We equip operating theatres with robotic laparoscopy systems. We have the surgeon's console, the vision cart and the instruments, and need the third unit: a mobile patient cart with three instrument arms and one endoscope arm.

1. We need 20 carts a year.
2. The base stands within 950 x 1,350 mm of floor. The cart passes a 2.0 m high doorway and weighs at most 850 kg.
3. One person drives it at 0.5 m/s, and up a 1 in 20 ramp. The handle takes a 300 N push. A dead cart can still be pushed.
4. All four arms serve ports at one common height, anywhere from 750 to 900 mm above the floor. Instrument arms reach 1.3 m from their mounts, the endoscope arm 1.0 m.
5. The cart does not tip with every arm stretched over the table.
6. Each arm moves its instrument about a point in the abdominal wall that stays still: 190° of swing, 130° of tilt, both at 50°/s, and 220 mm of insertion with a 50 N push.
7. Payload is 0.5 kg per instrument and 2 kg for the endoscope with camera. The cannula takes 40 N sideways.
8. Our sterile adapter has four drives on a 27 x 19 mm rectangle, 0.2 N m each; the endoscope uses only one of them. Our cannula has a neck 14 mm in diameter and 32 mm long between two collars, with its pivot mark 80 mm below the neck.
9. Staff place the arms by hand, and they stay where they are left. A dead arm can be taken off the patient by hand.
10. No single failure drops an arm or the structure that carries the arms. One stop button ends all powered motion.
11. Supply is 230 V, 1,200 W at most. The cart works for 10 minutes without mains. The console connects by Ethernet.
12. The arms are draped and wiped down, and show no outside cables. IEC 60601-1 applies.

**Design reasoning**

**What the table asks for**

Four arms must meet over one patient, so I hang them close together under a head that overhangs the table, and keep the floor near the patient free. Four separate carts would lose: each needs its own ballast and brakes, and their mounts would have to be found again for every operation. The price of one head is a long overhang. I allow 40 kg for an arm and 58 kg for arm 3, which has an extra link so that it can pass below arm 1. That makes 178 kg, up to 1.3 m ahead of the column.

Tipping sets the base. The front castors touch the floor 0.35 m ahead of the base's middle at worst. The base weighs 435 kg with its centre about 0.45 m behind that line, which gives 196 kg m. The stretched arms pull with 178 x 0.64 = 114 kg m. Two 25 mm steel ballast plates, 67 kg each, provide much of the margin.

**Keeping the port still**

I could hold the pivot point by software, but then joints that only place the arm must be driven too, and one faulty axis drags the port. I want a mechanism that cannot leave the point. An arc rail does that, but 130° at a 600 mm radius is 1.36 m of rail beside three other arms. A parallelogram of bars is slimmer. At 130° of tilt, though, its bars come within 25° of lying in line, and pivots 40 mm apart keep a lever of only 17 mm. Play then counts 2.4 times.

So I use a parallelogram whose second bars are steel belts over equal pulleys. The drive link is 180 mm long, the main link 320 mm between pivots, and the tool axis lies 120 mm off the last pivot. The slide is turned by asin(120/180) = 41.8°, and so the tool axis always passes through a point 594 mm down the yaw axis from the reducer. This point lies 80 mm below the cannula's neck, as the cannula needs.

The belts have twelve plies of 0.05 mm. Over a 35 mm idler each ply bends to 193,000 x 0.05 / 35 = 276 MPa. One 0.6 mm strip would see twelve times that. The slide's moment of about 16 N m on a 46 mm pulley pulls 700 N, or 120 MPa more. Belt tension would turn the main link a little, so the elbow shaft's flange has slots of 3° each way and is tightened on a jig once the belt is taut.

**Yaw, pitch and insertion**

Both rotary axes use a hollow size 17 strain-wave reducer of the high-torque series, 100:1, rated 31 N m with 70 N m peak. Yaw has a frameless motor of 0.75 N m. Pitch has a flat 0.25 N m motor beside the joint and a spur pair, 84 to 54 teeth, 156:1 in all. The yaw brake holds 0.6 x 100 = 60 N m at the joint, the pitch brake 62 N m.

The hard case is the endoscope held level and drawn fully out: 2 kg at 0.575 m is 11 N m, the slide adds about 10 and the links about 4. That is some 25 N m. The plain series of this size is rated 24 N m and would fall just short. Size 20 would carry it too, but makes the joint wider: the motor beside it clears the present reducer by only 1 mm and would have to move out.

Insertion is a 6 mm lead ball screw rated 60 N, on a size 9 rail, with 250 mm of travel. A magnetic scale checks the motor's encoder. Four right-angle gear motors of 0.25 N m drive an instrument's adapter; the endoscope needs one. The cannula clamp sits on a PPSU insulator, so that the patient floats electrically.

**Placing an arm by hand**

The setup swivels stand upright, so gravity does not turn them. They need only brakes and angle sensors. At arm 3's full reach, 40 N x 2.07 m = 83 N m against brakes of 120 N m. These are friction brakes: they lock at any angle, and slip under some 60 to 90 N at the slide, depending on reach, which lets staff swing a dead arm aside. Arm 3 loads its root bearing with 58 kg x 0.86 m = 490 N m. Over an 89 mm roller circle that is 11 kN, against a static 29.5 kN.

Height is different, because some 64 N m of weight hangs on each 320 mm height link. A counterweight 160 mm behind the pivot would weigh 41 kg per arm. I use a parallelogram with two gas springs, 2 x 950 N on a 32 mm lever, about 61 N m; the endoscope arm has 2 x 1,000 N. If one spring fails, about 34 N m is left, and the 60 N m brake holds it. A knob opens this brake without power.

**A head that must not fall**

The height links alone give the four arms a common band of port heights only 97 mm deep. The brief asks for 150 mm, so the column lifts by 300 mm. Mast, head and arms come to 305 kg, or 3 kN. The ball-screw actuator gives 6 kN. A spring-applied clamp on each of the two rails holds 4.5 kN apart from it.

The overhang bends the mast with about 2.6 kN m. A 200 x 100 x 10 steel tube sees about 19 MPa at its cable window. The guide blocks stand 220 mm apart and take 2,600 / 0.22 / 2 = 5.9 kN each.

**Twenty a year**

At this volume I avoid moulds for casting and injection. The frame is welded steel, with bearing and guide seats milled after welding. Most arm links are 6061 aluminium milled from plate as open tubs with lids, so that brakes and wires can be reached from the open side. Small covers are sintered nylon. The large shells are vacuum-formed ABS, which wants leaning sides and round edges. Shafts are turned. Motors, reducers, brakes, bearings, rails and supplies are bought.

**Power and wires**

One bundle of six wires runs from board to board, through the hollow joints and past the height link's solid shaft. In the main link three more serve the cannula's sensor. At the slide the six become a bonded ribbon that rolls on a 10 mm radius. The stop button drops two relays in series in the 48 V, which kills the motors and shuts their brakes. The 24 V stays on, so sensors keep their place and the hand buttons still free the arms. A 48 V, 6 Ah battery carries the cart without mains.

**Building and opening it**

Ballast and wheels go on first, then column, mast, electronics and head. Each manipulator is joined and tensioned on a jig, each arm is built from the slide inward, and then hung. The base's shells go on last. The base's front draws off forward for the battery and boards, and the links' lids come off with the arms in place.

**Check against the brief**

- Volume: met, with no process that needs a mould for injection or casting.
- Footprint: met, about 865 x 1,205 mm. Doorway: met, 1,770 mm with the column down and the endoscope arm lowered. Mass: 435 + 127 + 178 = 740 kg, met by estimate; my first budget was 680 kg.
- Driving: 0.6 m/s, met. The ramp needs about 510 N with rolling drag, and the wheels give 2 x 25 / 0.0625 = 800 N; grip is to be tested. The 300 N push puts about 8 MPa into the handle's pillar, and even three times that beside its holes is far below the 235 MPa of its steel, met. Hand levers free the wheel brakes of a dead cart. On the level it then takes about 150 N to roll, plus the drag of the wheels' gears, which must be measured and kept within the 300 N push.
- Port height: met, 646 to 1,044 mm for all four. Arm 3 hangs low and works with its height link raised. Reach: met, 1.48 m and 1.08 m with the height links at their stops.
- Tipping: met on a level floor by estimate; tilt is to be tested.
- Motion: 220° of swing, 150° of tilt, both at 60°/s, 250 mm and 60 N, met for each arm. The arms share their room, so some joints get their whole range only after others make way. Pulling out upright, the stage's own weight comes off the 60 N. How still the point stays under load is to be tested.
- Payload: met for the instruments, which ask for about 3 + 10 + 4 = 17 N m. Not shown for the endoscope, with an estimated 2 N m to spare. The endoscope held level and fully out asks for 25 N m of its pitch joint. The reducer is rated 31 N m, but with some 30% lost in the gears the motor gives 0.25 x 156 x 0.7 = 27 N m, so its heat is to be tested. The moving parts must be weighed and the gears' loss measured; if they use up the 2 N m, a stronger motor must go in. Cannula load: 40 N is held by the setup brakes, met; the clamp's deflection is to be tested.
- Adapter: met, with four drives on 27 x 19 mm that give 0.25 N m for the 0.2 asked, and one for the endoscope. Cannula: the clamp has the neck's own 14 x 32 mm, so its fit depends on the cannula's tolerances, still to be asked of the buyer.
- Hand placing: the arms stay where they are left, met, as the springs leave about 3 N m of the weight to a 60 N m brake. The force that moves them with the brakes open is to be tested. Release: a dead arm swings aside and lifts by hand, but with all four at one port height arm 3 has at most 97 mm of lift left, so its instrument must come out first; to be tested.
- Single failures: missed in part. The standing head and the height links have a second hold, but a broken belt or pitch gear would let the links or the slide swing down, and the yaw and insertion gears have no second hold either. Each belt needs a twin that can hold alone, and these three axes a brake behind their gears that shuts when joint and motor sensors disagree. A hand that opens the height brake with one spring failed lets the arm sink with 34 / 0.32 = 106 N, so the joint's board must be programmed to shut it when the link drops faster than 50°/s, or 0.28 m/s at the wrist; how far the arm sinks first is to be tested. It cannot shut a brake that the knob holds open, so a label round the knob tells staff to take the arm's weight first. A fault while the lift moves, with its clamps open, is to be tested; a speed sensor on the mast must shut them if it runs away. Stop: met, with two relays in series.
- Supply: 1,000 W output within 1,200 W, to be measured. Battery: 288 Wh / 1,000 W = 17 minutes, met. Ethernet: met.
- Cables: none runs outside, but missed with the slide drawn out: the ribbon shows in the spar's open channel. A bellows must cover it, and may take at most 30 mm of the 250 mm of travel and 10 N of the 60 N push, as the brief asks for 220 mm and 50 N. Wiping and draping: to be tested. IEC 60601-1: not met yet. The slide keeps 25 mm finger gaps, but the links nest closely and have no finger guard. That keeps the arms slim, but they can crush a finger. Guards must close these gaps, and what they take from the joints' ranges has to be worked out.

**Changes still to be drawn**

The twin belts, the brakes behind the gears, the mast's speed sensor, the bellows and the finger guards are not yet in the model that follows, and all of them hold up its release. They make the arms heavier, so pitch torque, gas springs, tipping and mass must be worked out again. Room for the belts and brakes has still to be found in the links, and a place and wires for the sensor.

design.py (build123d, millimetres) builds the pieces and their assembly, and ends with product, the parts list, where each made piece names the folder of its shop programs. Its other words: bodies: what moves as one, the first standing still; joins: how the copies of a body hold; joints: a tree, each at 0 in the pose drawn; stops: copies that meet at the end of a range; loops: pins that close a linkage; couples: gears, screws, belts and cables; rolls: how it runs on the floor; springs: their two ends; order: each copy with the way it comes from, and how far; show: about six seconds of the product at work; along: threaded on before the wire is fixed; yearly: how many are made in a year; spec: the ratings, loads, sizes and flows of such a product; drives: what moves each axis; tools: tool points with their payload; harnesses: wires and cables with their ends, holds and runs, cut to length; tolerances: datums, sizes and fits that matter, by piece. Part 1 of 6:

FILE: design.py
"""Patient cart of a four-arm laparoscopic surgical robot: base, lifting column, head, and four arms with remote-centre manipulators."""

import math
from collections import defaultdict
from functools import cache
from typing import NamedTuple

from build123d import *


# Base
COVER_WALL = 3
BASE_RIM, BASE_TOP, BASE_LEAN, BASE_EDGE = 50, 440, 9, 80
BASE_PLAN = ((362, -635, 10), (425, -60, 1200), (415, 590, 190))  # right half: x, y, corner radius
BASE_CROWN_Y = 1000  # the top is turned about an upright axis here
BASE_NOSE, BASE_CREST = (-372, 112, 222), (190, -460, 900)  # y, z, radius
BASE_TAIL_Y, BASE_TAIL = -300, (755, 140)  # the rear falls away about an upright axis here: from this distance, with this radius
SIDE_PANEL_OUT, SIDE_PANEL_DOWN = 8, 105
CASTOR_HIGH, WHEEL_D, CASTOR_TRAIL = 155, 125, 38
CASTORS, DRIVE_WHEELS = ((-255, -390), (255, -390)), ((-305, 410), (305, 410))
CASTOR_PLATE, CASTOR_HOLES, DRIVE_HOLES = (135, 110, 6), (105, 80), (60, 80)  # on three wheels one castor carries 440 kg
LEVER_GRIP = (150, 10)  # behind and above the wheel's axle
WHEEL_MOTOR, WHEEL_LEAD_X, WHEEL_PORTS = (90, 38, 215), 70, ((-315, 318), (315, 318))  # the motor's diameter and its two ends, inward of the wheel
CHASSIS_THICK, BALLAST_THICK, FOOT_THICK, TRAY_THICK, TRAY_POST = 30, 25, 20, 5, 15
CHASSIS_TOP = CASTOR_HIGH + CHASSIS_THICK
FOOT_TOP, TRAY_Z = CHASSIS_TOP + FOOT_THICK, CHASSIS_TOP + TRAY_POST
SHELL_BRACKET_Y, SHELL_PLAY, SHELL_STUD = -440, 0.6, (8, 16)
SHELL_SEAM_Y, SHELL_LAP = 245, (50, 200, 8)  # the front of the shell draws off here, which opens the electronics

# Column
COLUMN_Y = 310
LOWER_COVER, UPPER_COVER = (430, 220, BASE_TOP + SHELL_PLAY, 1045), (390, 170, 925, 1704)  # width, depth, bottom, top
COVER_CORNER, COLLAR_THICK = 22, 6
STILE_THICK, STILE_FOOT, STILE_WIDE, STILE_TOP = 4, (175, 156), 60, 1030  # its foot's inner edge and length
COLUMN_TUBE, MAST_TUBE, PILLAR_TUBE, BEAM_TUBE = (300, 150, 8), (200, 100, 10), (120, 60, 4), (200, 120, 6)
COLUMN_TOP, MAST_BOTTOM, MAST_TOP, LIFT_PIN_Z = 1030, 600, 1688, 1300
MAST_CAP, HEAD_SEAT = (340, UPPER_COVER[1] - 2 * COVER_WALL, 20), (300, 160, 16)
LIFT_RAIL_LONG, LIFT_RAIL_PITCH, LIFT_BLOCKS_Z, LIFT_GUIDE_HIGH = 640, 80, (760, 980), 42
LIFT_CLAMP, LIFT_CLAMP_Z = (84, 100), sum(LIFT_BLOCKS_Z) / 2  # a second hold on the mast, apart from the actuator: either clamp bears 1.5 times its load
GUIDE_PADS_Z = (LIFT_BLOCKS_Z[0], LIFT_CLAMP_Z, LIFT_BLOCKS_Z[1])
LIFT_RANGE, RAIL_SEAT, LIFT_SHOULDER = (-200, 100), 2, 100.1
GUIDE_PLATE, GUIDE_SEAT, GUIDE_WINDOW = (100, 705, 16), 1, 60  # width, bottom, thickness
MOTOR_WINDOW, HAND_WINDOW, MAST_WINDOW = (30, 120, 235, 420), (-125, -45, 430, 530), (-50, MAST_TOP - 90)
PILLAR_Y, PILLAR_TOP, INLET_Z, NETWORK_Z = 470, 980, 520, 600
HANDLE_D, HANDLE_LONG, HANDLE_AT = 25, 320, (62, 17)
HANDLE_HIGH, CONTROL_X, CONTROL_SOCKET_Y, CONTROL_HIGH = 36, 42, -8, 28
COLUMN_TOOLING = [(x, z) for x in (-110, -40) for z in (300, 660)], [(y, z) for y in (-45, 45) for z in (260, 460, 660)]  # holes that hold the tube on the mill, through its wide and its narrow walls
LIFT_LEAD, CLAMP_LEAD_Y, TRUNK_PORT, PILLAR_PORT_Z, STRIP = (75, 270), -37, (35, 560), 260, 8
TRUNK_HOLE, PORT_D, CLAMP_TIES_Z = (-55, 0), 40, (580, 480, 380)

# Head
HEAD_HALF, HEAD_FRONT_Y, HEAD_BOTTOM = 220, -545, 1708
HEAD_TAIL_Y, HEAD_TAIL_DROP = 70, 150  # the rear bends down about an axis so far under the belly
BAND_PROFILE = ((175, 0), (191, 54), (197, 56), (209, 154), (HEAD_HALF, 165))  # inside face: half width, height; its seam is formed as a step
HOOD_R, HOOD_CENTRE = 324, -70
DECK_Z = 1694
BEAM_FRONT, BEAM_REAR, BEAM_MITRE, RIB_TONGUE = -235, 340, 30, 100
HOOD_POSTS, HOOD_HOLE, HUB_Y = ((0, -205), (0, 50)), 9.5, -110
HOOD_POST_TOP = HEAD_BOTTOM + HOOD_CENTRE + HOOD_R + COVER_WALL + 0.1

# Setup links
LINK_LONG, CAMERA_LINK_LONG, LINK_WIDE, LINK_HIGH, LINK_LID = 420, 330, 146, 150, 26
LINK_WALL = 5
LID_SEAM, LID_SCREWS_X = 170, {LINK_LONG: (0, 110, 150, 190, 300, LINK_LONG), CAMERA_LINK_LONG: (0, 110, 220, CAMERA_LINK_LONG)}
LINK_SEAM = (24, 0.6)  # its height and depth; milled as a step
DROP = 196
DOME_D, DOME_HIGH = 122, 14


class Swivel(NamedTuple):
    """A braked setup joint on a bolted crossed roller ring."""

    name: str
    bore: float
    od: float
    track: float
    inner_circle: float
    outer_circle: float
    screw: int
    stop_r: float
    holds: int  # N m; its friction discs lock at any angle. A dead arm is swung aside with some 90 N at the slide, and lifted with its height brake released by hand
    brake_d: float
    brake_high: float


LARGE = Swivel("Large", 55, 120, 85, 65, 105, 5, 66, 120, 118, 54)
SMALL = Swivel("Small", 35, 95, 66, 45, 83, 4, 54, 60, 95, 38)
SWIVEL_GAP = 4
RING_WIDE, SWIVEL_FLOOR, BRAKE_SUNK, BOARD_POST = 15, 30, 8, 10
SPINDLE_D, SPINDLE_FLATS, SPINDLE_BORE, SPINDLE_PILOT, MAGNET_BORE, MAGNET_HIGH = 25, 22, 16, 24, 20, 7
STOP_PIN, STOP_LONG, STOP_OUT = 8, 24, 9
STOP_SEAT = STOP_PIN - 0.03  # reamed under size, for a press fit
ROOT_SWING, ELBOW_SWING, WRIST_SWING = 80, 155, 135
CAMERA_ELBOW = (45, 100)  # middle and swing; its shoulder stands beside the head, which leaves it no more

# Shoulder, height link and wrist
SHOULDER_BASE, CHEEK, CHEEK_IN, WRIST_IN = 16, 14, 46.6, 46.1
HANGING_PIVOT, STANDING_PIVOT = (80, -74), (0, 150)  # from the middle of the shoulder's base: forward, up
CRANK, CRANK_HOOD = 125, 46  # the camera's shoulder stands beside its elbow
BARREL_D, BARREL_HALF, BARREL_DIMPLE = 116, 102, (8, 0.8)
HEIGHT_LONG, HEIGHT_TUBE = 320, (90, 100, 5)
HEIGHT_SEAM = (62, 290, 2.2, 0.6)  # along each side: its two ends, width and depth; milled as a groove
HEIGHT_RANGE = (-40, 40)
SPRING_FREE, SPRING_STROKE = 342, 100  # they are pinned with the link at its upper stop, where they are all but free
TIE_DROP, LINK_PIN, EYE_WIDE = 32, 12, 12
PIN_SEAT = LINK_PIN - 0.04  # reamed under size, for the cross pin's press fit
PIN_BEARING, SHAFT_BEARING = (LINK_PIN, 16, 10), (SPINDLE_D, 32, 12)  # drawn cup needle bearings HK1210 and HK2512
PIN_CUP, SHAFT_CUP = PIN_BEARING[1] - 0.03, SHAFT_BEARING[1] - 0.04  # their seats: R6, in aluminium
PIN_HEAD, CLIP_ROOM, CLIP_GROOVE = (15, 1.8), (22, 3.8), (11.5, 1.1)  # the groove is that of DIN 471
RELEASE_KNOB, RELEASE_LABEL = 40, (52, 90, 0.5)  # the label's inside, outside and thickness
CROSS_BAR_D, CROSS_BAR_X = 20, 44  # a pin through the height shaft reaches into it, and so the brake holds the link
WRIST_D, WRIST_HIGH, WRIST_PIVOT, WRIST_NOSE = 128, 150, (-78, 66), 50
PRINT_WALL = 2.5

# Yaw unit; z runs down the yaw axis from the bracket's face
YAW_D, YAW_HOUSING, YAW_STEP = 104, 60, 44


class Slope(NamedTuple):
    """How a yaw axis leaves its wrist."""

    angle: float  # degrees down
    meets: float  # where it meets the bracket's top, forward of the wrist's axis
    long: float  # from there to the bracket's face
    rear: float  # of the bracket, from its face
    visor: float  # its front edge
    cable: tuple  # the cable way: below the axis, and how deep


INSTRUMENT_SLOPE, CAMERA_SLOPE = Slope(35, -30, 160, 166, 42, (16, 111)), Slope(60, 5, 160, 190, 85, (16, 133))
LOW_SLOPE = Slope(20, -80, 215, 180, 30, (4, 133))  # arm 3 hangs lower and reaches out flatter, to the same patient
KEEL_WIDE, KEEL_DEEP, KEEL_Z, KEEL_RAKE, VISOR_SCREW_ANGLES = 64, 82, (-160, 20), 35, (150, 210)
YAW_SWING, YAW_PIN, YAW_PIN_Z = 110, 6, 54
OVERRUN = 3  # degrees from the end of a driven range to its hard stop
STATOR_D, STATOR_Z, ROTOR_BORE, YAW_BRAKE_HIGH, YAW_BOARD_Z, YAW_RINGS_Z = 70, (8, 18), 40, 18, -29, -27.5
WAVE_BODY, WAVE_FLANGE, WAVE_OUTPUT_Z, WAVE_INPUT_Z, WAVE_RATIO = 64, 7, 20, -35.5, 100  # size 17 hollow strain wave unit
WAVE_PILOT, WAVE_PILOT_DEEP = 29, 1  # the turned recess in its output face
FORK_DISC, FORK_LONG, FORK_CABLE = 12, 54, 34
TUBE_FLANGE, FORK_PIN, FLANGE_PIN = (54, 3), 5, 3

# Linkage; x runs down the yaw axis from the reducer's face, z across
PITCH_PIVOT, DRIVE_LONG, MAIN_LONG = (275, -30), 180, 320
PITCH_RANGE = (28, 178)  # of the drive link, from the yaw axis
OFFSET_Z, DRIVE_Z, MAIN_Z, LID = (52, 76), (-46, 4), (8, 47), 4
OFFSET_SHAPE = ((FORK_CABLE + 2, 0, 32), (*PITCH_PIVOT, 44))
MAIN_SHAPE = ((0, 0, 32), (145, -22, -62), (MAIN_LONG, 0, 28), (105, 88, 42))
MAIN_WEB, BOSS_TOP, GEAR_Z, BEARING_Z = (22, 30), 20, (-11.5, -3.5), (-20, -13)
WHEEL_TEETH, PINION_TEETH, MOTOR_ANGLE, PITCH_MOTOR_D = 84, 54, 60, 52  # module 1
PULLEY_D, BOSS_D, PULLEY_Z = 56, 46, (-31, -21)
BELT_WIDE, BELT_THICK = 9.5, 0.6  # plies of 0.05: an idler is 700 of them across, and bends them to 280 MPa
PIVOT_D, PIVOT_FLATS, PIVOT_THREAD, PIVOT_BORE, PIVOT_OD, PIVOT_NUT = 17, 15, 14, 10, 30, 4
PIVOT_SEAT = PIVOT_OD + 0.02  # H7, for retaining compound
IDLER_D, IDLER_WIDE, IDLER_SEAT, IDLER_THROW, MAIN_IDLERS, DRIVE_IDLER = 35, 11, 1, 1.5, ((108, 103), (146, 65)), (114, 39)
ANCHOR_ANGLES = {"offset": 289, "main": 90, "drive": 122, "foot": 7}  # each belt is anchored in the middle of its wrap
LUG_IN, LUG_LONG, SPIGOT_D = 3.5, 9, 7
PITCH_PIN, SECTOR_HIGH = (37.5, 148), 8  # the hard stop: its pin's radius and angle
PITCH_BOARD, PITCH_BOARD_X, PITCH_BOARD_Z = (91, 42), 113.5, -15

# Slide; x runs from the last pivot to the tool axis, y up the slide
TOOL_X = 120
SLIDE_LEAD = math.degrees(math.asin(TOOL_X / DRIVE_LONG))  # so that the tool axis passes through the remote centre
SPAR_X, SPAR_Y, SPAR_HALF = (33.5, 56), (-72, 320), 26
SPAR_FLOOR, STAGE_X, STAGE_Y, STROKE = 37, (56.5, 61), (-14, 320), 250
CHANNEL_END = -54  # stage, screw and sleeve stop more than 25 mm short of all that they close on, for fingers (IEC 60601-1)
RAIL_Z, SCREW_AT, CABLE_Z, NUT_Y, BLOCKS_Y = -4, (46, 15), -18.5, 233, (258, 298)
RIBBON_GROOVE, RIBBON_ENDS, LOOP_Y = (6.4, 1), (168, 52), 195  # where the ribbon is bonded to spar and stage, and its bend with the slide shut
RIB_HOLE, RETURN_Z = (52.5, 36), 4.5  # the wires cross the stage's rib here, and run back on its other side
SCALE, SCALE_AT, READ_HEAD, READ_HEAD_Y = (10, 280, 1.3), (51, 137), (8.5, 20, 9), 12
SLEEVE_Y, CAMERA_SLEEVE_TOP, CAP_THICK, CAP_PEAK = (73, 323), 443, 6, 112
HOUSING_Y, CAMERA_HOUSING_TOP, HOUSING_FACE, HOUSING_HALF = (95, 285), 400, 96, 23
CAMERA_SLOT = (295, 355, 14, 2)  # in the face of the camera's housing: its two ends, width and depth
TOOL_Y, DISC_PITCH, DISC_D = 190, (27, 19), 17
DISC_Z, DISC_TRAVEL, DISC_SHAFT = (4, 6.4, 9.4, 11.4), 2, (4, 3)  # over the motor's face: hub, underside, shaft's end, top
TOOL_HEAD, TOOL_MOTOR_LONG, TOOL_PINS_X, CONTACTS = 17, 66, 60, (4, 11)
CATCH_X, CATCH_LONG, CATCH_DEEP, SCREW_LEAD = 91, 40, 1.5, 6
TOOL_BOARD, TOOL_BOARD_X = (168, 40), 74.6  # its back
CLAMP_Y, CLAMP_HALF, CANNULA_NECK = (CHANNEL_END, -22), 17, 14  # the neck's two collars lie on the clamp's two faces
CLAMP_BACK, INSULATOR_NOSE, INSULATOR_HALF, MOUNT_Y = 88, 108, 24, (SPAR_Y[0] + CHANNEL_END) / 2  # the cannula's lower collar, 22 across, passes the nose
MOUNT_PIN, SENSOR, SENSOR_FACE = (3, 12), (8, 52), INSULATOR_NOSE - 2
LATCH_D, LATCH_Z, LATCH_HIGH, LATCH_WING, LATCH_PIN = 12, 10, 20, (28, 4, 14), 3
LATCH_WINDOW, LATCH_GAP, LATCH_PLAY = 8.3, 0.7, 0.1
LATCH_PAD, PAD_PROUD, PAST_CENTRE = (3, 12), 0.6, 12  # it is squeezed 0.5 at dead centre and 0.3 when shut, by some 13 N on the wing
LATCH_X = TOOL_X + math.sqrt(((CANNULA_NECK + LATCH_D) / 2 + LATCH_PLAY) ** 2 - LATCH_Z**2)
LATCH_OPEN = math.degrees(math.atan2(CLAMP_HALF - LATCH_Z, LATCH_WINDOW) + math.asin(LATCH_WING[1] / 2 / math.hypot(CLAMP_HALF - LATCH_Z, LATCH_WINDOW)))  # its wing, from the slide's x
WING_ANGLE = 90 - LATCH_OPEN - PAST_CENTRE - math.degrees(math.atan2(LATCH_Z, LATCH_X - TOOL_X))  # in the latch, whose pad looks along y

# Boards
BOARD = 1.6
JOINT_BOARD_D, SERVO_BOARD_D, SAFETY_BOARD, HUB_BOARD = 74, 82, (170, 130), (160, 100)


class Plug(NamedTuple):
    """A socket on a board, with the net of each pin."""

    kind: str
    nets: tuple
    at: tuple
    angle: float = 0


BUS = ("+48V", "GND", "+24V", "CANH", "CANL", "STOP")
TOOL_BUS, COIL, PHASES = ("TOOL48", "GND", "TOOL24", *BUS[3:]), ("+24V", "BRAKE"), ("U", "V", "W")
SERVO_COIL, ENCODER = ("+48V", "BRAKE"), ("+3V3", "GND", "CLOCK", "DATA")
FEEDBACK, DOCK_SENSOR, SCALE_LINES = (*SERVO_COIL, *ENCODER), ("TOOL24", "GND", "DOCKED"), (*ENCODER[:3], "SCALE")
TRUNK = ("+48V", "GND", "+24V", "GND", "CANH", "CANL", "STOP")
JOINT_PLUGS = {"J1": Plug("Nano-Fit 2x3", BUS, (22, 10)), "J2": Plug("Nano-Fit 2x3", BUS, (22, -2)), "J3": Plug("JST PH 2", COIL, (14, 24)), "J4": Plug("JST PH 2", ("KEY", "GND"), (-29, 3), 90)}
YAW_PLUGS = {"J1": Plug("Nano-Fit 2x3", BUS, (24, -18)), "J2": Plug("Nano-Fit 2x3", BUS, (24, -6)), "J3": Plug("JST PH 2", SERVO_COIL, (14, 30)), "J4": Plug("JST XH 3", PHASES, (-2, 27))}
PITCH_PLUGS = {"J1": Plug("Nano-Fit 2x3", BUS, (-38, 1)), "J2": Plug("JST PH 9", TOOL_BUS + DOCK_SENSOR, (31, 0), 90), "J3": Plug("JST PH 6", FEEDBACK, (-12, -16)), "J4": Plug("JST XH 3", PHASES, (-28.5, -15.5))}
TOOL_PLUGS = {
    "J1": Plug("JST PH 10 side", BUS + SCALE_LINES, (-22, 0), 270),
    "J2": Plug("JST PH 8 side", ("M5A", "M5B", "VM", "BRAKE", *ENCODER), (22, -6.5), 90),
    "J3": Plug("JST PH 3 side", ("CLUTCH", "GND", "PORT"), (22, 12), 90),
}
HUB_PLUGS = {"J5": Plug("Mini-Fit 2x4", TRUNK, (0, 39)), **{f"J{k}": Plug("Nano-Fit 2x3", (f"+48V_{k}", "GND", f"+24V_{k}", f"CANH_{k}", f"CANL_{k}", "STOP"), (x, -39)) for k, x in enumerate((-54, -18, 18, 54), 1)}}
CART_BUS = ("CARTH", "CARTL", "MOVE")
SAFETY_PEG = (-72.3, 25.8)  # hole for the peg that keys the 48 V header
SAFETY_PLUGS = {
    "J1": Plug("Mega-Fit 2x1", ("IN48", "GND"), (-74, 30)),
    "J2": Plug("Mini-Fit 2x2", ("IN24", None, "GND"), (-72, -30)),
    "J3": Plug("JST XH 4", ("LOOP", "COIL1", "LOOP", "COIL2"), (78, -22), 90),
    "J4": Plug("Mini-Fit 2x4", TRUNK, (68, 52)),
    "J5": Plug("Mini-Fit 2x3", ("LIFT48", "GND", None, *CART_BUS), (68, 35)),
    "J6": Plug("Nano-Fit 2x3", (None, "GND", "PC24", *BUS[3:]), (10, -56)),
    "J7": Plug("Mini-Fit 2x3", ("LEFT48", "GND", None, *CART_BUS), (68, 18)),
    "J8": Plug("Mini-Fit 2x3", ("RIGHT48", "GND", None, *CART_BUS), (68, 1)),
    "J9": Plug("JST PH 8", ("+3V3", "GND", "STICK_X", "STICK_Y", "HOLD", "RAISE", "LOWER", "RESET"), (78, -43), 90),
    "J10": Plug("Nano-Fit 2x2", ("CLAMP48", "BRAKE") * 2, (-40, -16)),
}


class Arm(NamedTuple):
    """Where an arm hangs and how it stands. Headings count from +x."""

    name: str
    root: tuple
    middle: float  # heading in the middle of the root's range
    links: tuple  # heading of each setup link
    shoulder: float
    height: float
    wrist: float
    yaw: float
    pitch: float
    stage: float
    swing: float = ROOT_SWING
    camera: bool = False
    slope: Slope = INSTRUMENT_SLOPE


ARMS = (  # in the order in which they are hung
    Arm("arm 3", (-90, -305), 135, (98, 199), -75, -12, -48, 49, 143, 0, slope=LOW_SLOPE),
    Arm("camera", (90, -485), -32, (1,), -134, -35, -95, -18, 157, 0, swing=66, camera=True, slope=CAMERA_SLOPE),  # its shoulder stands as high as the head, and swings up to it
    Arm("arm 2", (90, -305), 45, (28,), -77, -14, -111, -64, 160, 105),
    Arm("arm 1", (-90, -485), 225, (155,), -56, -7, -51, 42, 125, 0),
)

# The arms share their room: these joints have their whole swing once others have made way, one after the other
MAKE_WAY = {
    "camera root": {"camera elbow": -10, "camera height": 10, "arm 1 elbow": -120, "arm 2 root": 30},
    "camera elbow": {"camera height": 60, "camera root": -30},
    "camera wrist": {"arm 1 elbow": -120, "arm 2 elbow": 60, "arm 3 elbow 2": -40},
    "camera yaw": {"camera height": 60},
    "arm 1 root": {"camera elbow": -10, "arm 1 elbow": -180},
    "arm 1 elbow": {"arm 3 yaw": 60, "arm 2 wrist": 140, "arm 3 root": -20, "camera elbow": -70, "arm 1 yaw": 60, "arm 1 wrist": 110, "arm 1 root": 100},
    "arm 1 height": {"arm 1 elbow": -130},
    "arm 1 wrist": {"arm 2 root": 60, "camera elbow": -70},
    "arm 1 yaw": {"arm 1 elbow": -130},
    "arm 2 root": {"arm 3 yaw": 60, "arm 3 root": 40, "camera height": 50, "camera elbow": -110, "arm 1 elbow": -180, "camera root": -90, "arm 2 elbow": -5},
    "arm 2 elbow": {"arm 2 wrist": 160, "arm 2 root": -20},
    "arm 2 height": {"arm 2 root": 30},
    "arm 2 wrist": {"arm 2 root": 30, "arm 2 yaw": 120},
    "arm 2 yaw": {"arm 2 root": 30},
    "arm 3 root": {"arm 3 yaw": 50, "arm 2 wrist": 140, "arm 3 elbow": 20, "arm 1 wrist": -100, "camera elbow": -80, "arm 3 wrist": -150, "arm 1 root": 120},
    "arm 3 elbow": {"arm 3 yaw": 50, "arm 1 elbow": -180, "arm 1 root": 100, "arm 3 wrist": -130, "arm 3 root": 80, "arm 3 elbow 2": -210},
    "arm 3 elbow 2": {"arm 3 yaw": 50, "arm 3 root": 25, "arm 3 wrist": -25},
    "arm 3 height": {"arm 3 elbow 2": -110},
    "arm 3 yaw": {"arm 3 wrist": -90},
}

CLEAR = {2: 2.4, 3: 3.4, 4: 4.5, 5: 5.5, 6: 6.6, 8: 9, 10: 11, 12: 13.5, 16: 17.5}
THREAD = {2: 0.4, 3: 0.5, 4: 0.7, 5: 0.8, 6: 1, 8: 1.25, 10: 1.5, 12: 1.75, 16: 2}
CENTRE = ((0, 0),)
UP, DOWN, ALONG_X, ALONG_Y, FLIP = (0, 0, 1), (0, 0, -1), (1, 0, 0), (0, 1, 0), Rot(180, 0, 0)
SIDE = Plane.XZ  # x, z; its normal is -y
FRONT = Plane.YZ  # y, z; its normal is +x
ALONG = Plane.ZX  # z, x; its normal is +y


# Patterns


def polar(r, angle, about=(0, 0)):
    return about[0] + r * math.cos(math.radians(angle)), about[1] + r * math.sin(math.radians(angle))


def ring(d, count, start=0.0, about=(0, 0)):
    return [polar(d / 2, start + 360 * k / count, about) for k in range(count)]


def grid(xs, ys, about=(0, 0)):
    return [(about[0] + x, about[1] + y) for x in xs for y in ys]


def corners(w, h, about=(0, 0)):
    return grid((-w / 2, w / 2), (-h / 2, h / 2), about)


def mirrored(*half):
    """A right half, from front to rear, with its left half."""
    return [*half, *((-x, *rest) for x, *rest in reversed(half))]


CASTOR_SCREWS = [p for at in CASTORS for p in corners(*CASTOR_HOLES, at)]
WHEEL_SCREWS = [p for at in DRIVE_WHEELS for p in corners(*DRIVE_HOLES, at)]
BALLAST_SCREWS = corners(560, 420, (0, 15))
FOOT_SCREWS = grid((-130, -45, 45, 130), (-100,)) + grid((-130, 130), (100, 170)) + corners(360, 50)
SHELL_POSTS, SHELL_STUDS, INLET_SCREWS = corners(372, 130), grid((-18, 18), (SHELL_BRACKET_Y,)), grid((-20, 20), (0,))
LAP_SCREWS, STILE_SCREWS = grid((13,), (-70, 70)), grid((-15, 15), (490, 1000))
ACTUATOR_SCREWS, PLATE_SCREWS, INLET_EARTH = corners(84, 60), corners(64, 64), (-20, 14)
TRAY_POSTS = corners(500, 420, (0, -70))
LIFT_RAIL_SCREWS = [(0, LIFT_RAIL_PITCH * (k + 0.5)) for k in range(LIFT_RAIL_LONG // LIFT_RAIL_PITCH)]
LIFT_BLOCK_SCREWS = corners(40, 40)
GUIDE_BLOCK_SCREWS = [(y, z + at) for at in GUIDE_PADS_Z for y, z in LIFT_BLOCK_SCREWS]
GUIDE_SCREWS = grid((-41, 41), [at + z for at in GUIDE_PADS_Z for z in (-35, 35)])
HEAD_SCREWS = grid((-128, 128), (-58, 0, 58))
COVER_SCREWS = grid((-130, 130), (MAST_TOP + 9,))
FRAME_EARTH = (0, -105)
BELLY_SCREWS = [(-85, -190), (85, -190), (-20, -560), (20, -560)]
HANDLE_SCREWS, HANDLE_SET_SCREWS, CONTROL_SCREWS = grid((-42, 42), (-12,)), (-40, 40), grid((CONTROL_X,), (8, 38))
FAIRING_SCREWS = grid((250,), (-45, 45))
CHEEK_SCREWS, CHEEK_PINS = (-20, 4, 28), (-8, 16)
BOARD_SCREWS = ring(60, 3, 90)
BARREL_SCREWS = ring(105, 2, 65)
CHEEK_CABLE = polar(48, 172)
WRIST_SCREW = (-36, 48)
YAW_SCREWS, YAW_BRAKE_SCREWS, YAW_BOARD_SCREWS = ring(95, 6, 30), ring(77, 3, 60), ring(70, 3)
WAVE_SCREWS, WAVE_INPUT_SCREWS = ring(74, 8, 22.5), ring(25.5, 3)
SECTOR_SCREWS = WAVE_SCREWS[3:7]
FORK_SCREWS, FORK_PINS, FORK_COVER_SCREWS = corners(20, 34, (FORK_CABLE, 0)), grid((FORK_CABLE,), (-22, 22)), grid((-32,), (21, 42))
TUBE_SCREWS, KEEL_SCREWS = ring(40, 2, 22.5), grid((0,), (-110, -20))
OFFSET_TAPER = math.degrees(math.asin((OFFSET_SHAPE[1][2] - OFFSET_SHAPE[0][2]) / math.dist(OFFSET_SHAPE[0][:2], PITCH_PIVOT)))
OFFSET_HEADING = math.degrees(math.atan2(PITCH_PIVOT[1], PITCH_PIVOT[0] - OFFSET_SHAPE[0][0]))
OFFSET_RIMS = [[polar(r - 7, OFFSET_HEADING + side * (90 + OFFSET_TAPER), (x, y)) for x, y, r in OFFSET_SHAPE] for side in (-1, 1)]
OFFSET_LID_SCREWS = [tuple(round(a + (b - a) * k / 12, 1) for a, b in zip(*rim)) for rim in OFFSET_RIMS for k in (1.5, 4, 6.5, 9, 11.5)] + [(11, 3), (312, -35)]
MOTOR_AT = polar((WHEEL_TEETH + PINION_TEETH) / 2, MOTOR_ANGLE)
MOTOR_SCREWS, MOTOR_CABLE = ring(32, 3, 0, MOTOR_AT), (73, 56)
WAIST_SCREWS = [polar(56.5, MOTOR_ANGLE + side * 31) for side in (-1, 1)]
GEAR_COVER_SCREWS = [*WAIST_SCREWS, (55, -14)]
DRIVE_LID_SCREWS = [(74, -37), (148, -33.5), (92, 67), (-13.5, 53)]
PITCH_BOARD_SCREWS = corners(72, 33, (-5, 0))
MAIN_LID_SCREWS = [(42, 37), (84, 72), (198, 64), (268, 25)]
FOOT_SHAPE = ((0, 0, 28), (SPAR_X[0], -26, 0), (SPAR_X[0], 47, 0))
FOOT_Z, SPAR_SCREWS, FOOT_CAP_SCREWS = (-14, 5), grid((-17, 12, 38), (-4.5,)), grid((25,), (-4, 27))
RAIL_SCREWS = grid(range(3, 304, 60), (RAIL_Z,))
BLOCK_SCREWS, NUT_SCREWS, DRIVE_SCREWS = corners(16, 15), grid((-4.5, 4.5), (0,)), grid((NUT_Y + 16,), (SCREW_AT[1] - 4.5, SCREW_AT[1] + 4.5))
SLEEVE_SCREWS, MOUNT_SCREWS, MOUNT_PINS = grid((83,), (-12, 12)), grid((MOUNT_Y,), (-11, 11)), grid((MOUNT_Y,), (-20, 20))
CLAMP_SCREWS, CLAMP_PINS = grid((-11, 11), (98,)), ((-11, 104.5), (11, 91.5))
HOUSING_SCREWS = grid((HOUSING_Y[0] + 5, HOUSING_Y[1] - 5), (-12, 12))
SCALE_Z = 2.5 - SPAR_HALF  # the channel's wall
READ_HEAD_Z = SCALE_Z + SCALE[2] + 0.5 + READ_HEAD[2] / 2
READ_HEAD_SCREWS = grid((-6, 6), (0,), (READ_HEAD_Y, READ_HEAD_Z))
TOOL_BOARD_SCREWS, DISCS, TOOL_MOTOR_SCREWS = grid((0,), (-14, 14)), corners(*DISC_PITCH, (TOOL_Y, 0)), ((-5.5, -5.5), (5.5, 5.5))
CLUTCHES, CAP_SCREW, CAP_LUG = grid((-11.5, 11.5), (83,)), (68, -11), HOUSING_FACE + 2.9
SPAR_CABLE, SPAR_TIE = (12, CABLE_Z), (42, CABLE_Z)
STAGE_CABLES = [(111, RETURN_Z + 1), (269, SCREW_AT[1])]


# Sketches


def wrap(*circles):
    """The outline of a taut band round circles (x, y, r), taken anticlockwise. A negative radius makes a hollow curve."""
    touch = lambda c, heading: Vector(c[0] + c[2] * math.sin(heading), c[1] - c[2] * math.cos(heading))
    pairs = list(zip(circles, circles[1:] + circles[:1]))
    headings = [math.atan2(b[1] - a[1], b[0] - a[0]) + math.asin((a[2] - b[2]) / math.dist(a[:2], b[:2])) for a, b in pairs]
    edges = []
    for (a, b), before, heading in zip(pairs, headings[-1:] + headings, headings):
        if a[2]:
            sweep = (heading - before) % math.tau - math.tau * (a[2] < 0)
            edges.append(Edge.make_three_point_arc(touch(a, before), touch(a, before + sweep / 2), touch(a, heading)))
        if (touch(a, heading) - touch(b, heading)).length > 1e-6:
            edges.append(Edge.make_line(touch(a, heading), touch(b, heading)))
    return Face(Wire(edges))


def inset(circles, by):
    return [(x, y, r - by) for x, y, r in circles]


def corner_circles(*points):
    """The circles that round the corners (x, y, r) of an anticlockwise polygon."""
    circles = []
    for before, (x, y, r), after in zip(points[-1:] + points, points, points[1:] + points[:1]):
        a, b = (Vector(p[0] - x, p[1] - y).normalized() for p in (before, after))
        centre = Vector(x, y) + (a + b) * (r / abs(a.cross(b).Z))
        circles.append((centre.X, centre.Y, math.copysign(r, -a.cross(b).Z)))
    return circles


def rounded(*points):
    return wrap(*corner_circles(*[(*p, 0)[:3] for p in points]))


def rect(x0, x1, y0, y1, r=0.0):
    return rounded((x0, y0, r), (x1, y0, r), (x1, y1, r), (x0, y1, r))


def plate(w, h, r=0.0, about=(0, 0)):
    return rect(about[0] - w / 2, about[0] + w / 2, about[1] - h / 2, about[1] + h / 2, r)


def oblong(w, h, about=(0, 0)):
    return wrap(*((x, y, w / 2) for x, y in grid((0,), ((w - h) / 2, (h - w) / 2), about)))


def disc(d, about=(0, 0)):
    return Pos(*about) * Face(Wire.make_circle(d / 2))


def double_d(d, flats):
    return disc(d) & plate(flats, 2 * d)


def arc_slot(r, start, end, pin, about=(0, 0)):
    """A slot in which a pin at radius r runs from angle start to angle end, with 0.5 of room at each side."""
    short = math.degrees(0.5 / r)
    with BuildSketch() as slot:
        SlotArc(Edge.make_three_point_arc(*(polar(r, a, about) for a in (start + short, (start + end) / 2, end - short))), pin + 1)
    return slot.face()


def involute(teeth, backlash=0.08):
    """Module 1, 20 degrees."""
    pitch, angle = teeth / 2, math.radians(20)
    roll = lambda a: math.tan(a) - a
    half = lambda r: math.degrees((math.pi / 2 - backlash) / teeth + roll(angle) - roll(math.acos(pitch * math.cos(angle) / r)))
    radii, edges = (pitch - 1.25, pitch, pitch + 1), []
    for k in range(teeth):
        up, down = ([polar(r, 360 * k / teeth + side * half(r)) for r in radii[::-side]] for side in (-1, 1))
        following = polar(radii[0], 360 * (k + 1) / teeth - half(radii[0]))
        edges += [Edge.make_three_point_arc(*up), Edge.make_line(up[-1], down[0]), Edge.make_three_point_arc(*down), Edge.make_line(down[-1], following)]
    return Face(Wire(edges))


# Features of the part that is being built


def pad(sketch, z0, z1, on=Plane.XY, mode=Mode.ADD):
    extrude(on.offset(min(z0, z1)).location * sketch, amount=abs(z1 - z0), dir=on.z_dir, mode=mode)


def pocket(sketch, z0, z1, on=Plane.XY):
    pad(sketch, z0, z1, on, Mode.SUBTRACT)


def boss(d, z0, z1, points=CENTRE, on=Plane.XY, mode=Mode.ADD):
    with Locations(*(on.location * Pos(x, y, (z0 + z1) / 2) for x, y in points)):
        Cylinder(d / 2, abs(z1 - z0), mode=mode)


def drill(d, z0, z1, points=CENTRE, on=Plane.XY):
    boss(d, z0, z1, points, on, Mode.SUBTRACT)


def bore(d, mouth, floor, points=CENTRE, on=Plane.XY, lead=0.5):
    """A hole with a 90 degree lead-in at its mouth."""
    drill(d, mouth, floor, points, on)
    with Locations(*(on.location * Pos(x, y, mouth) * Rot(180 * (floor < mouth), 0, 0) for x, y in points)):
        Cone(d / 2 + lead, d / 2, lead, align=(Align.CENTER, Align.CENTER, Align.MIN), mode=Mode.SUBTRACT)


def countersink(m, mouth, floor, points=CENTRE, on=Plane.XY, sunk=0.0):
    """For an ISO 10642 screw."""
    bore(CLEAR[m], mouth, floor, points, on, (2.24 * m - CLEAR[m]) / 2 + sunk)


def counterbore(m, mouth, seat, floor, points=CENTRE, on=Plane.XY):
    """For an ISO 4762 screw whose head bears on seat."""
    drill(CLEAR[m], mouth, floor, points, on)
    drill({3: 6, 4: 8, 5: 9.5, 6: 11, 8: 14}[m], mouth, seat, points, on)


def turn(*profile, mode=Mode.ADD):
    """A profile of (diameter, z) about z."""
    revolve(Face(Wire.make_polygon([(d / 2, 0, z) for d, z in profile])), Axis.Z, mode=mode)


def round_edge(part, z, radius, axis=Axis.Z):
    """The outer edge of the face at this height."""
    fillet([e for f in part.faces().filter_by(axis).filter_by_position(axis, z - 0.01, z + 0.01) for e in f.outer_wire().edges()], radius)


def box_tube(size, z0, z1, on=Plane.XY, corner=2.0):
    w, h, wall = size
    pad(plate(w, h, corner * wall) - plate(w - 2 * wall, h - 2 * wall, (corner - 1) * wall), z0, z1, on)


def flats(d, across, z0, z1):
    pocket(plate(d + 2, d + 2) - plate(across, d + 4), z0, z1)


def keyhole(d, mouth, floor, angle, about=(0, 0)):
    """In a pulley's rim, for the belt's lug."""
    pocket(Pos(*about) * Rot(0, 0, angle) * Pos(d / 2 - LUG_IN, 0) * (disc(5) + rect(0, LUG_IN + 1, -1.6, 1.6)), mouth, floor)


def snap_fingers(hole, root, under, thick):
    """Three fingers under a cap. Their barbs catch 0.6 behind the edge of a hole, and pull out over a 45 degree ramp."""
    d, inside, tip = hole - 0.4, hole - 0.4 - 2 * thick, under - 3
    with BuildPart(mode=Mode.PRIVATE) as fingers:
        turn((inside, root), (d, root), (d, under + 0.1), (d + 1.6, under - 0.7), (d + 1.6, under - 1), (d - 0.6, tip), (inside, tip))
        pad(plate(hole + 4, hole + 4) - [Rot(0, 0, 120 * k) * rect(20, hole, -10, 10) for k in range(3)], root, tip, mode=Mode.SUBTRACT)
    add(fingers.part)


def swivel_seat(size, about=(0, 0), middle=0.0, swing=ELBOW_SWING):
    """In a floor that stands on z = 0: the bearing's recess, holes for bearing and brake, and the stop pin's slot."""
    bore(size.od, 0, RING_WIDE, [about])
    drill(size.track + 6, RING_WIDE, SWIVEL_FLOOR, [about])
    drill(size.screw, RING_WIDE, SWIVEL_FLOOR, ring(size.outer_circle, 8, 0, about) + ring(size.outer_circle, 4, 22.5, about))
    pocket(arc_slot(size.stop_r, middle - swing, middle + swing, STOP_PIN, about), 0, 6)


def swivel_face(size, on, deep, tapped=14.0, pinned=STOP_LONG - STOP_OUT + 2):
    """Under the plane on: the spindle's pilot, its tapped holes and the stop pin's hole."""
    bore(SPINDLE_PILOT, 0, -deep, on=on)
    drill(size.screw, 0, -tapped, ring(size.inner_circle, 8), on)
    bore(STOP_SEAT, 0, -pinned, [(size.stop_r, 0)], on, 0.3)


# Base


@cache
def base_form(by, bottom):
    """The base's outside, or the face that lies so far inside it."""
    lean = math.radians(BASE_LEAN)

    def mound(out, down, edge):
        with BuildPart() as body:
            plan = inset(corner_circles(*mirrored(*BASE_PLAN)), by / math.cos(lean) - out - (BASE_RIM - bottom) * math.tan(lean))
            plan[0], plan[-1] = ((x - math.copysign(90 - r, x), y - 150, 90) for x, y, r in (plan[0], plan[-1]))
            extrude(Pos(0, 0, bottom) * wrap(*plan), amount=BASE_TOP + 10 - bottom, dir=(0, 0, 1), taper=BASE_LEAN)
            nose, crest = ((BASE_CROWN_Y - y, z, r - by - down) for y, z, r in (BASE_NOSE, BASE_CREST))
            side = wrap((0, -800, 0), (nose[0] + nose[2] + 150, -800, 0), nose, crest, (0, BASE_TOP - by - down, 0))
            revolve(Pos(0, BASE_CROWN_Y) * SIDE.location * side, Axis((0, BASE_CROWN_Y, 0), (0, 0, 1)), mode=Mode.INTERSECT)
            if not down:
                flat, r = BASE_TAIL
                side = wrap((0, -800, 0), (flat + r + 400, -800, 0), (flat, BASE_TOP - r, r - by), (0, BASE_TOP - by, 0))
                revolve(Pos(0, BASE_TAIL_Y) * SIDE.location * side, Axis((0, BASE_TAIL_Y, 0), (0, 0, 1)), mode=Mode.INTERSECT)
            walls = [f for f in body.faces() if abs(f.normal_at().Z - math.sin(lean)) < 1e-3]
            fillet([e for f in walls for e in f.edges() if e.center().Z > bottom + 1 and sum(e in g.edges() for g in walls) == 1], edge - by)
        return body.part

    return mound(0, 0, BASE_EDGE) + mound(SIDE_PANEL_OUT, SIDE_PANEL_DOWN, 26)


def column_opening():
    return plate(MAST_CAP[0] + 8, MAST_CAP[1] + 8, 8)


def pillar_opening():
    """It runs into the column's opening, so that the tail draws off to the rear."""
    half = PILLAR_TUBE[0] / 2 + 2
    return rect(-half, half, MAST_CAP[1] / 2 - 12, PILLAR_Y - COLUMN_Y + PILLAR_TUBE[1] / 2 + 11, 8)


def shell_side(side):
    """On the inside of the shell's side at the seam, a glue line off it: x runs to the rear and z inward."""
    (x0, y0, _), (x1, y1, _) = BASE_PLAN[1:]
    out, skew = SIDE_PANEL_OUT - COVER_WALL / math.cos(math.radians(BASE_LEAN)), math.degrees(math.atan2(x0 - x1, y1 - y0))
    wall = Pos(side * x0, y0, BASE_RIM) * Rot(0, 0, side * skew) * Pos(side * out, SHELL_SEAM_Y - y0, 0) * Rot(0, -side * BASE_LEAN, 0)
    return wall * Plane((-side * 0.1, 0, 20 + SHELL_LAP[1] / 2), (0, 1, 0), (-side, 0, 0)).location


def shell_half(way):
    with BuildPart() as shell:
        add(base_form(0, BASE_RIM - 30))
        add(base_form(COVER_WALL, BASE_RIM - 40), mode=Mode.SUBTRACT)
        pocket(plate(2000, 2000), BASE_RIM - 50, BASE_RIM)
        top = Plane((0, COLUMN_Y, BASE_TOP))
        pocket(column_opening(), 1, -20, top)
        pocket(pillar_opening(), 1, -30, top)
        drill(13, 1, -20, SHELL_POSTS, top)
        split(bisect_by=Plane((0, SHELL_SEAM_Y + way * SHELL_PLAY / 2, 0), z_dir=(0, way, 0)))
    return shell.part


@cache
def make_base_shell():
    return shell_half(-1)


@cache
def make_base_tail():
    with BuildPart() as tail:
        add(shell_half(1))
        for side in (-1, 1):
            drill(CLEAR[4], 1, -2 * COVER_WALL, LAP_SCREWS, Plane(shell_side(side)))
    return tail.part


@cache
def make_shell_lap():
    """Bonded inside the shell's side; it reaches across the seam, and two screws from outside hold it to the tail."""
    wide, high, thick = SHELL_LAP
    with BuildPart() as lap:
        pad(plate(wide, high, 8), 0, thick)
        drill(5, 0, thick, LAP_SCREWS)
    return lap.part


@cache
def make_shell_bracket():
    """Bonded inside the shell's nose; its two slots slide under the heads of the studs."""
    half, foot = SHELL_STUD[0] / 2 + 0.3, CHASSIS_TOP + SHELL_STUD[1] - 0.5
    with BuildPart() as bracket:
        pad(plate(70, 70, 6, (0, SHELL_BRACKET_Y - 15)), CHASSIS_TOP, CHASSIS_TOP + 170)
        pocket(plate(62, 76, 4, (0, SHELL_BRACKET_Y - 8)), foot, CHASSIS_TOP + 115)
        add(base_form(COVER_WALL, BASE_RIM - 40), mode=Mode.INTERSECT)
        for at in SHELL_STUDS:
            pocket(Pos(*at) * rounded(*mirrored((half, -half - 3, half - 0.5), (half, 10), (half + 4, 21))), CHASSIS_TOP, foot)
    return bracket.part


@cache
def make_chassis():
    with BuildPart() as chassis:
        pad(rounded(*mirrored((330, -455, 25), (365, 100, 300), (365, 515, 110))), 0, CHASSIS_THICK)
        drill(10, 0, CHASSIS_THICK, CASTOR_SCREWS)
        drill(8, 0, CHASSIS_THICK, WHEEL_SCREWS)
        drill(12, 0, CHASSIS_THICK, [(x, y + COLUMN_Y) for x, y in FOOT_SCREWS] + BALLAST_SCREWS)
        drill(24, 0, CHASSIS_THICK, WHEEL_PORTS)
        drill(6, 0, CHASSIS_THICK, TRAY_POSTS + SHELL_STUDS)
    return chassis.part


@cache
def make_ballast_plate():
    with BuildPart() as ballast:
        pad(plate(660, 520, 30, (0, 15)), 0, BALLAST_THICK)
        drill(CLEAR[12], 0, BALLAST_THICK, BALLAST_SCREWS)
    return ballast.part


# What the tray carries: where, its size, and the screws in its four tabs, which are reached from above
SUPPLY_48 = ((-130, 70), (225, 124, 41), corners(150, 140))
SUPPLY_24 = ((-130, -75), (215, 115, 40), corners(100, 131))
BATTERY = ((-130, -220), (220, 130, 105), corners(180, 146))
COMPUTER = ((150, -195), (180, 130, 50), corners(150, 146))
TAB_THICK = 2
SAFETY_AT, EARTH_SCREWS = (160, 35), ((15, 140), (-30, 148))
SAFETY_CORNERS, HUB_SCREWS = (corners(w - 10, h - 10) for w, h in (SAFETY_BOARD, HUB_BOARD))
SAFETY_SCREWS = [*SAFETY_CORNERS, (SAFETY_PLUGS["J6"].at[0] + 15, SAFETY_CORNERS[0][1])]  # the fifth takes the push on the computer's plug


@cache
def make_tray():
    with BuildPart() as tray:
        pad(plate(530, 460, 15, (0, -70)), 0, TRAY_THICK)
        drill(CLEAR[6], 0, TRAY_THICK, TRAY_POSTS)
        drill(4, 0, TRAY_THICK, [(at[0] + x, at[1] + y) for at, _, screws in (SUPPLY_48, SUPPLY_24, BATTERY, COMPUTER) for x, y in screws])
        drill(3, 0, TRAY_THICK, [(SAFETY_AT[0] + x, SAFETY_AT[1] + y) for x, y in SAFETY_SCREWS])
        drill(4, 0, TRAY_THICK, EARTH_SCREWS)
    return tray.part


@cache
def make_shell_post():
    """The shell lies on its shoulder, and a stile is screwed to its neck."""
    shoulder, top = BASE_TOP - COVER_WALL - FOOT_TOP, LOWER_COVER[2] - FOOT_TOP
    with BuildPart() as post:
        turn((0, -12), (7, -12), (8, -11.5), (8, -2.5), (6.2, -2.5), (6.2, 0), (25, 0), (25, shoulder - 0.5), (24, shoulder), (12, shoulder), (12, top - 0.5), (11, top), (0, top))
        drill(6, top, top - 18)
        drill(5, -13, 13, [(0, shoulder - 30)], SIDE)  # for a tommy bar
    return post.part


# Column


@cache
def make_column_foot():
    with BuildPart() as foot:
        pad(rect(-205, 205, -120, 205, 20), 0, FOOT_THICK)
        drill(CLEAR[12], 0, FOOT_THICK, FOOT_SCREWS)
        drill(8, 0, FOOT_THICK, SHELL_POSTS)
        countersink(8, 0, FOOT_THICK, ACTUATOR_SCREWS)
        drill(4, 0, FOOT_THICK, [FRAME_EARTH])  # masked when it is painted
    return foot.part


@cache
def make_column_tube():
    w, d, _ = COLUMN_TUBE
    wide, bottom, _ = GUIDE_PLATE
    with BuildPart() as tube:
        box_tube(COLUMN_TUBE, FOOT_TOP, COLUMN_TOP)
        for side in (-1, 1):  # a milled seat for each guide plate
            pocket(rect(-wide / 2 - 5, wide / 2 + 5, bottom - 10, COLUMN_TOP + 20, 8), side * (w / 2 - GUIDE_SEAT), side * w, FRONT)
        for z in GUIDE_PADS_Z:
            pocket(plate(GUIDE_WINDOW, GUIDE_WINDOW + 2, 5, (0, z)), -w, w, FRONT)
        drill(6, -w, w, GUIDE_SCREWS, FRONT)
        pocket(rect(*MOTOR_WINDOW, 15), 0, d, SIDE)  # the lift's motor, with its brake, encoder and drive, comes out here
        pocket(rect(*HAND_WINDOW, 15), 0, d, SIDE)  # the trunk is tied through this
        drill(PORT_D, 0, -w, [TRUNK_PORT], FRONT)
        for holes, face in zip(COLUMN_TOOLING, (SIDE, FRONT)):
            drill(6.6, -w, w, holes, face)
    return tube.part


@cache
def make_mast():
    with BuildPart() as mast:
        box_tube(MAST_TUBE, MAST_BOTTOM, MAST_TOP)
        for side in (-1, 1):  # a milled seat for each rail
            pocket(rect(-14.5, 14.5, MAST_BOTTOM - 20, MAST_BOTTOM + LIFT_RAIL_LONG + 12, 11), side * (MAST_TUBE[0] / 2 - RAIL_SEAT), side * MAST_TUBE[0], FRONT)
        drill(8, -MAST_TUBE[0], MAST_TUBE[0], [(y, z + MAST_BOTTOM) for y, z in LIFT_RAIL_SCREWS], FRONT)
        drill(CLEAR[16] - 1, -MAST_TUBE[1], MAST_TUBE[1], [(0, LIFT_PIN_Z)], SIDE)
        drill(60, 0, -MAST_TUBE[1], [MAST_WINDOW], SIDE)  # the trunk is tied through this
    return mast.part


GUIDE_FACE, GUIDE_BACK = MAST_TUBE[0] / 2 - RAIL_SEAT + LIFT_GUIDE_HIGH, COLUMN_TUBE[0] / 2 - GUIDE_SEAT + GUIDE_PLATE[2]


@cache
def make_guide_plate():
    """Its pads reach through the column's wall to two blocks and a clamp, and bear on the windows' sides. They are skimmed to the gap that is measured."""
    wide, bottom, thick = GUIDE_PLATE
    with BuildPart() as guide:
        pad(rect(-wide / 2, wide / 2, bottom, COLUMN_TOP, 6), GUIDE_BACK - thick, GUIDE_BACK)
        for z in GUIDE_PADS_Z:
            pad(plate(GUIDE_WINDOW - 0.1, GUIDE_WINDOW - 2, 6, (0, z)), GUIDE_FACE, GUIDE_BACK - thick)
        counterbore(8, GUIDE_BACK, GUIDE_BACK - 9, GUIDE_FACE, GUIDE_BLOCK_SCREWS)
        counterbore(6, GUIDE_BACK, GUIDE_BACK - 7, GUIDE_FACE, GUIDE_SCREWS)
    return guide.part


@cache
def make_mast_cap():
    w, d, thick = MAST_CAP
    with BuildPart() as cap:
        pad(plate(w, d, 10), 0, thick)
        drill(PORT_D, 0, thick, [TRUNK_HOLE])
        drill(12, 0, thick, HEAD_SCREWS)
        for side in (-1, 1):
            drill(4, side * d / 2, side * (d / 2 - 13), [(x, z - MAST_TOP) for x, z in COVER_SCREWS], SIDE)
    return cap.part


def cover_outline(size, by=0.0, beyond=0.0):
    """The front half of a column cover from above."""
    w, d = size[0] / 2 - by, size[1] / 2 - by
    return rounded(*mirrored((w, -d, COVER_CORNER - by), (w, beyond, 0)))


def cover_half(size):
    with BuildPart() as half:
        pad(cover_outline(size) - cover_outline(size, COVER_WALL, 1), size[2], size[3])
    return half.part


@cache
def make_lower_column_cover():
    with BuildPart() as half:
        add(cover_half(LOWER_COVER))
        drill(CLEAR[4], -LOWER_COVER[0], LOWER_COVER[0], [(y, z) for y, z in STILE_SCREWS if y < 0], FRONT)
    return half.part


@cache
def make_upper_column_cover():
    with BuildPart() as half:
        add(cover_half(UPPER_COVER))
        drill(CLEAR[4], 0, UPPER_COVER[1], COVER_SCREWS, SIDE)
    return half.part

@cache
def make_column_collar():
    """One is bonded into each half of the lower cover."""
    with BuildPart() as collar:
        pad(cover_outline(LOWER_COVER, COVER_WALL + 0.1) - cover_outline(UPPER_COVER, -2.5, 1), 0, COLLAR_THICK)
    return collar.part


STILE_OUT, STILE_HIGH = LOWER_COVER[0] / 2 - COVER_WALL - 0.1, STILE_TOP - LOWER_COVER[2]


def stile_outline():
    """Seen from the side, from under its foot."""
    foot, half = STILE_FOOT[1] / 2, STILE_WIDE / 2
    return rounded(*mirrored((foot, 0), (foot, 30, 10), (half, 100, 40), (half, STILE_HIGH, 8)))


@cache
def make_cover_stile():
    """It stands on two shell posts and backs a seam of the lower cover, whose halves are screwed to it from outside."""
    (inner, long), t = STILE_FOOT, STILE_THICK
    with BuildPart() as stile:
        angle = rounded((inner, 0), (STILE_OUT, 0, 2 * t), (STILE_OUT, STILE_HIGH), (STILE_OUT - t, STILE_HIGH), (STILE_OUT - t, t, t), (inner, t))
        pad(angle, -long / 2, long / 2, SIDE)
        pad(stile_outline(), inner, STILE_OUT, FRONT, Mode.INTERSECT)
        drill(CLEAR[6], 0, t, [(x, y) for x, y in SHELL_POSTS if x > 0])
        drill(4, STILE_OUT - t, STILE_OUT, [(y, z - LOWER_COVER[2]) for y, z in STILE_SCREWS], FRONT)
    return stile.part


@cache
def make_pillar_apron():
    """Bonded to the rear half of the lower cover, over the slot in the tail."""
    half = PILLAR_TUBE[0] / 2 + 10
    with BuildPart() as apron:
        pad(rounded(*mirrored((half, LOWER_COVER[1] / 2 + 0.1), (half, PILLAR_Y - COLUMN_Y - PILLAR_TUBE[1] / 2 - 4.5, 6))), 0, COVER_WALL)
    return apron.part


@cache
def make_pillar():
    d = PILLAR_TUBE[1]
    with BuildPart() as pillar:
        box_tube(PILLAR_TUBE, FOOT_TOP, PILLAR_TOP)
        drill(60, 0, -d, [(0, INLET_Z)], SIDE)
        drill(4, 0, -d, [(x, z + INLET_Z) for x, z in PLATE_SCREWS], SIDE)
        drill(16, 0, -d, [(0, NETWORK_Z)], SIDE)
        drill(CLEAR[5], 0, -d, [(x, z + PILLAR_TOP) for x, z in HANDLE_SCREWS], SIDE)
        drill(PORT_D, 0, PILLAR_TUBE[0], [(0, PILLAR_PORT_Z)], FRONT)  # the wires leave here
    return pillar.part


@cache
def make_inlet_plate():
    with BuildPart() as panel:
        pad(plate(80, 80, 6), 0, TRAY_THICK)
        pocket(plate(28, 48, 2), 0, TRAY_THICK)  # IEC 60320 C14 inlet
        drill(3, 0, TRAY_THICK, INLET_SCREWS)
        drill(4, 0, TRAY_THICK, [INLET_EARTH])
        drill(CLEAR[4], 0, TRAY_THICK, PLATE_SCREWS)
    return panel.part


@cache
def make_handle_head():
    w, d, wall = PILLAR_TUBE
    with BuildPart() as head:
        pad(rect(-w / 2 - 4, w / 2 + 4, -d / 2 - 4, HANDLE_AT[0] + 22, 12), 0, HANDLE_HIGH)
        round_edge(head, HANDLE_HIGH, 4)
        pad(plate(w - 2 * wall - 0.6, d - 2 * wall - 0.6, wall + 1), 0, -22)
        pocket(plate(54, 42, 6), -22, 32)
        drill(22.3, 32, HANDLE_HIGH)  # stop button, IEC 60947-5-1
        drill(20, -22, HANDLE_HIGH, [(CONTROL_X, CONTROL_SOCKET_Y)])
        drill(4, HANDLE_HIGH, HANDLE_HIGH - 12, CONTROL_SCREWS)
        bore(HANDLE_D + 0.1, w / 2 + 4, -w / 2 - 4, [HANDLE_AT], FRONT)
        drill(6, HANDLE_AT[0] + 22, HANDLE_AT[0], [(HANDLE_AT[1], x) for x in HANDLE_SET_SCREWS], ALONG)
        drill(5, -d / 2, -d / 2 + 20, HANDLE_SCREWS, SIDE)
    return head.part


@cache
def make_handle_bar():
    with BuildPart() as bar:
        half = HANDLE_LONG / 2
        turn((0, -half), (HANDLE_D - 6, -half), (HANDLE_D, 3 - half), (HANDLE_D, half - 3), (HANDLE_D - 6, half), (0, half))
    return bar.part


# Head


def head_sweep(section, below=-0.1):
    """A half section (x, height), turned round the front, run straight back, and bent down at the rear. It ends a glue line above the belly plate."""
    with BuildPart() as body:
        front = Pos(0, HEAD_FRONT_Y, HEAD_BOTTOM) * SIDE.location * section
        revolve(front, Axis((0, HEAD_FRONT_Y, 0), (0, 0, -1)), 180)
        for side in (front, front.mirror(Plane.YZ)):
            extrude(side, amount=HEAD_TAIL_Y - HEAD_FRONT_Y, dir=(0, 1, 0))
            revolve(Pos(0, HEAD_TAIL_Y - HEAD_FRONT_Y) * side, Axis((0, HEAD_TAIL_Y, HEAD_BOTTOM - HEAD_TAIL_DROP), (-1, 0, 0)), 90)
        pocket(plate(2000, 2000), HEAD_BOTTOM - below, 0)
    return body.part


def band_room(beyond):
    """The corners of the half section inside the band, carried on past both of its edges."""
    (x0, z0), (x1, z1), step, (x2, z2), (x3, z3) = BAND_PROFILE
    low, high = z0 - beyond, z3 + beyond
    return corner_circles((0, low, 0), (x0 - beyond * (x1 - x0) / (z1 - z0), low, 0), (x1, z1, 4), (*step, 2), (x2, z2, 8), (x3 + beyond, high, 0), (0, high, 0))


def band_section():
    return (wrap(*inset(band_room(20), -COVER_WALL)) - wrap(*band_room(20))) & rect(100, HEAD_HALF, 0, BAND_PROFILE[-1][1] + 1)


@cache
def make_head_band():
    return head_sweep(band_section())


@cache
def make_hood():
    with BuildPart() as hood:
        crown = disc(2 * (HOOD_R + COVER_WALL), (0, HOOD_CENTRE)) - disc(2 * HOOD_R, (0, HOOD_CENTRE))
        add(head_sweep(crown & rect(0, HEAD_HALF, 0, 400)))
        drill(HOOD_HOLE, HEAD_BOTTOM + 200, HEAD_BOTTOM + 400, HOOD_POSTS)
    return hood.part


@cache
def make_belly_plate():
    reach = lambda high: HEAD_TAIL_Y + math.sqrt((high + HEAD_TAIL_DROP) ** 2 - HEAD_TAIL_DROP**2)
    crown = lambda x: (x, reach(HOOD_CENTRE + math.sqrt((HOOD_R + COVER_WALL) ** 2 - x**2)))
    edge = [(x + COVER_WALL + 0.5, reach(z)) for x, z in BAND_PROFILE[:-1]] + [(HEAD_HALF, reach(BAND_PROFILE[-1][1] - 3))]
    with BuildPart() as belly:
        pad(disc(2 * edge[0][0], (0, HEAD_FRONT_Y)), 0, COVER_WALL)
        pad(rounded(*mirrored((edge[0][0], HEAD_FRONT_Y), *edge, crown(HEAD_HALF))), 0, COVER_WALL)
        tail = Edge.make_three_point_arc(crown(HEAD_HALF), crown(0), crown(-HEAD_HALF))
        pad(Face(Wire([tail, Edge.make_line(tail @ 1, tail @ 0)])), 0, COVER_WALL)
        pocket(plate(MAST_CAP[0] + 3, MAST_CAP[1] + 3, 10, (0, COLUMN_Y)), 0, COVER_WALL)
        drill(LINK_WIDE + 3, 0, COVER_WALL, [arm.root for arm in ARMS])
        drill(CLEAR[4], 0, COVER_WALL, BELLY_SCREWS)
    return belly.part


DECK_CLAMPS = [polar(LARGE.stop_r + 0.5, arm.middle + side, arm.root) for arm in ARMS for side in (125, -125)]  # it is screwed down here for milling
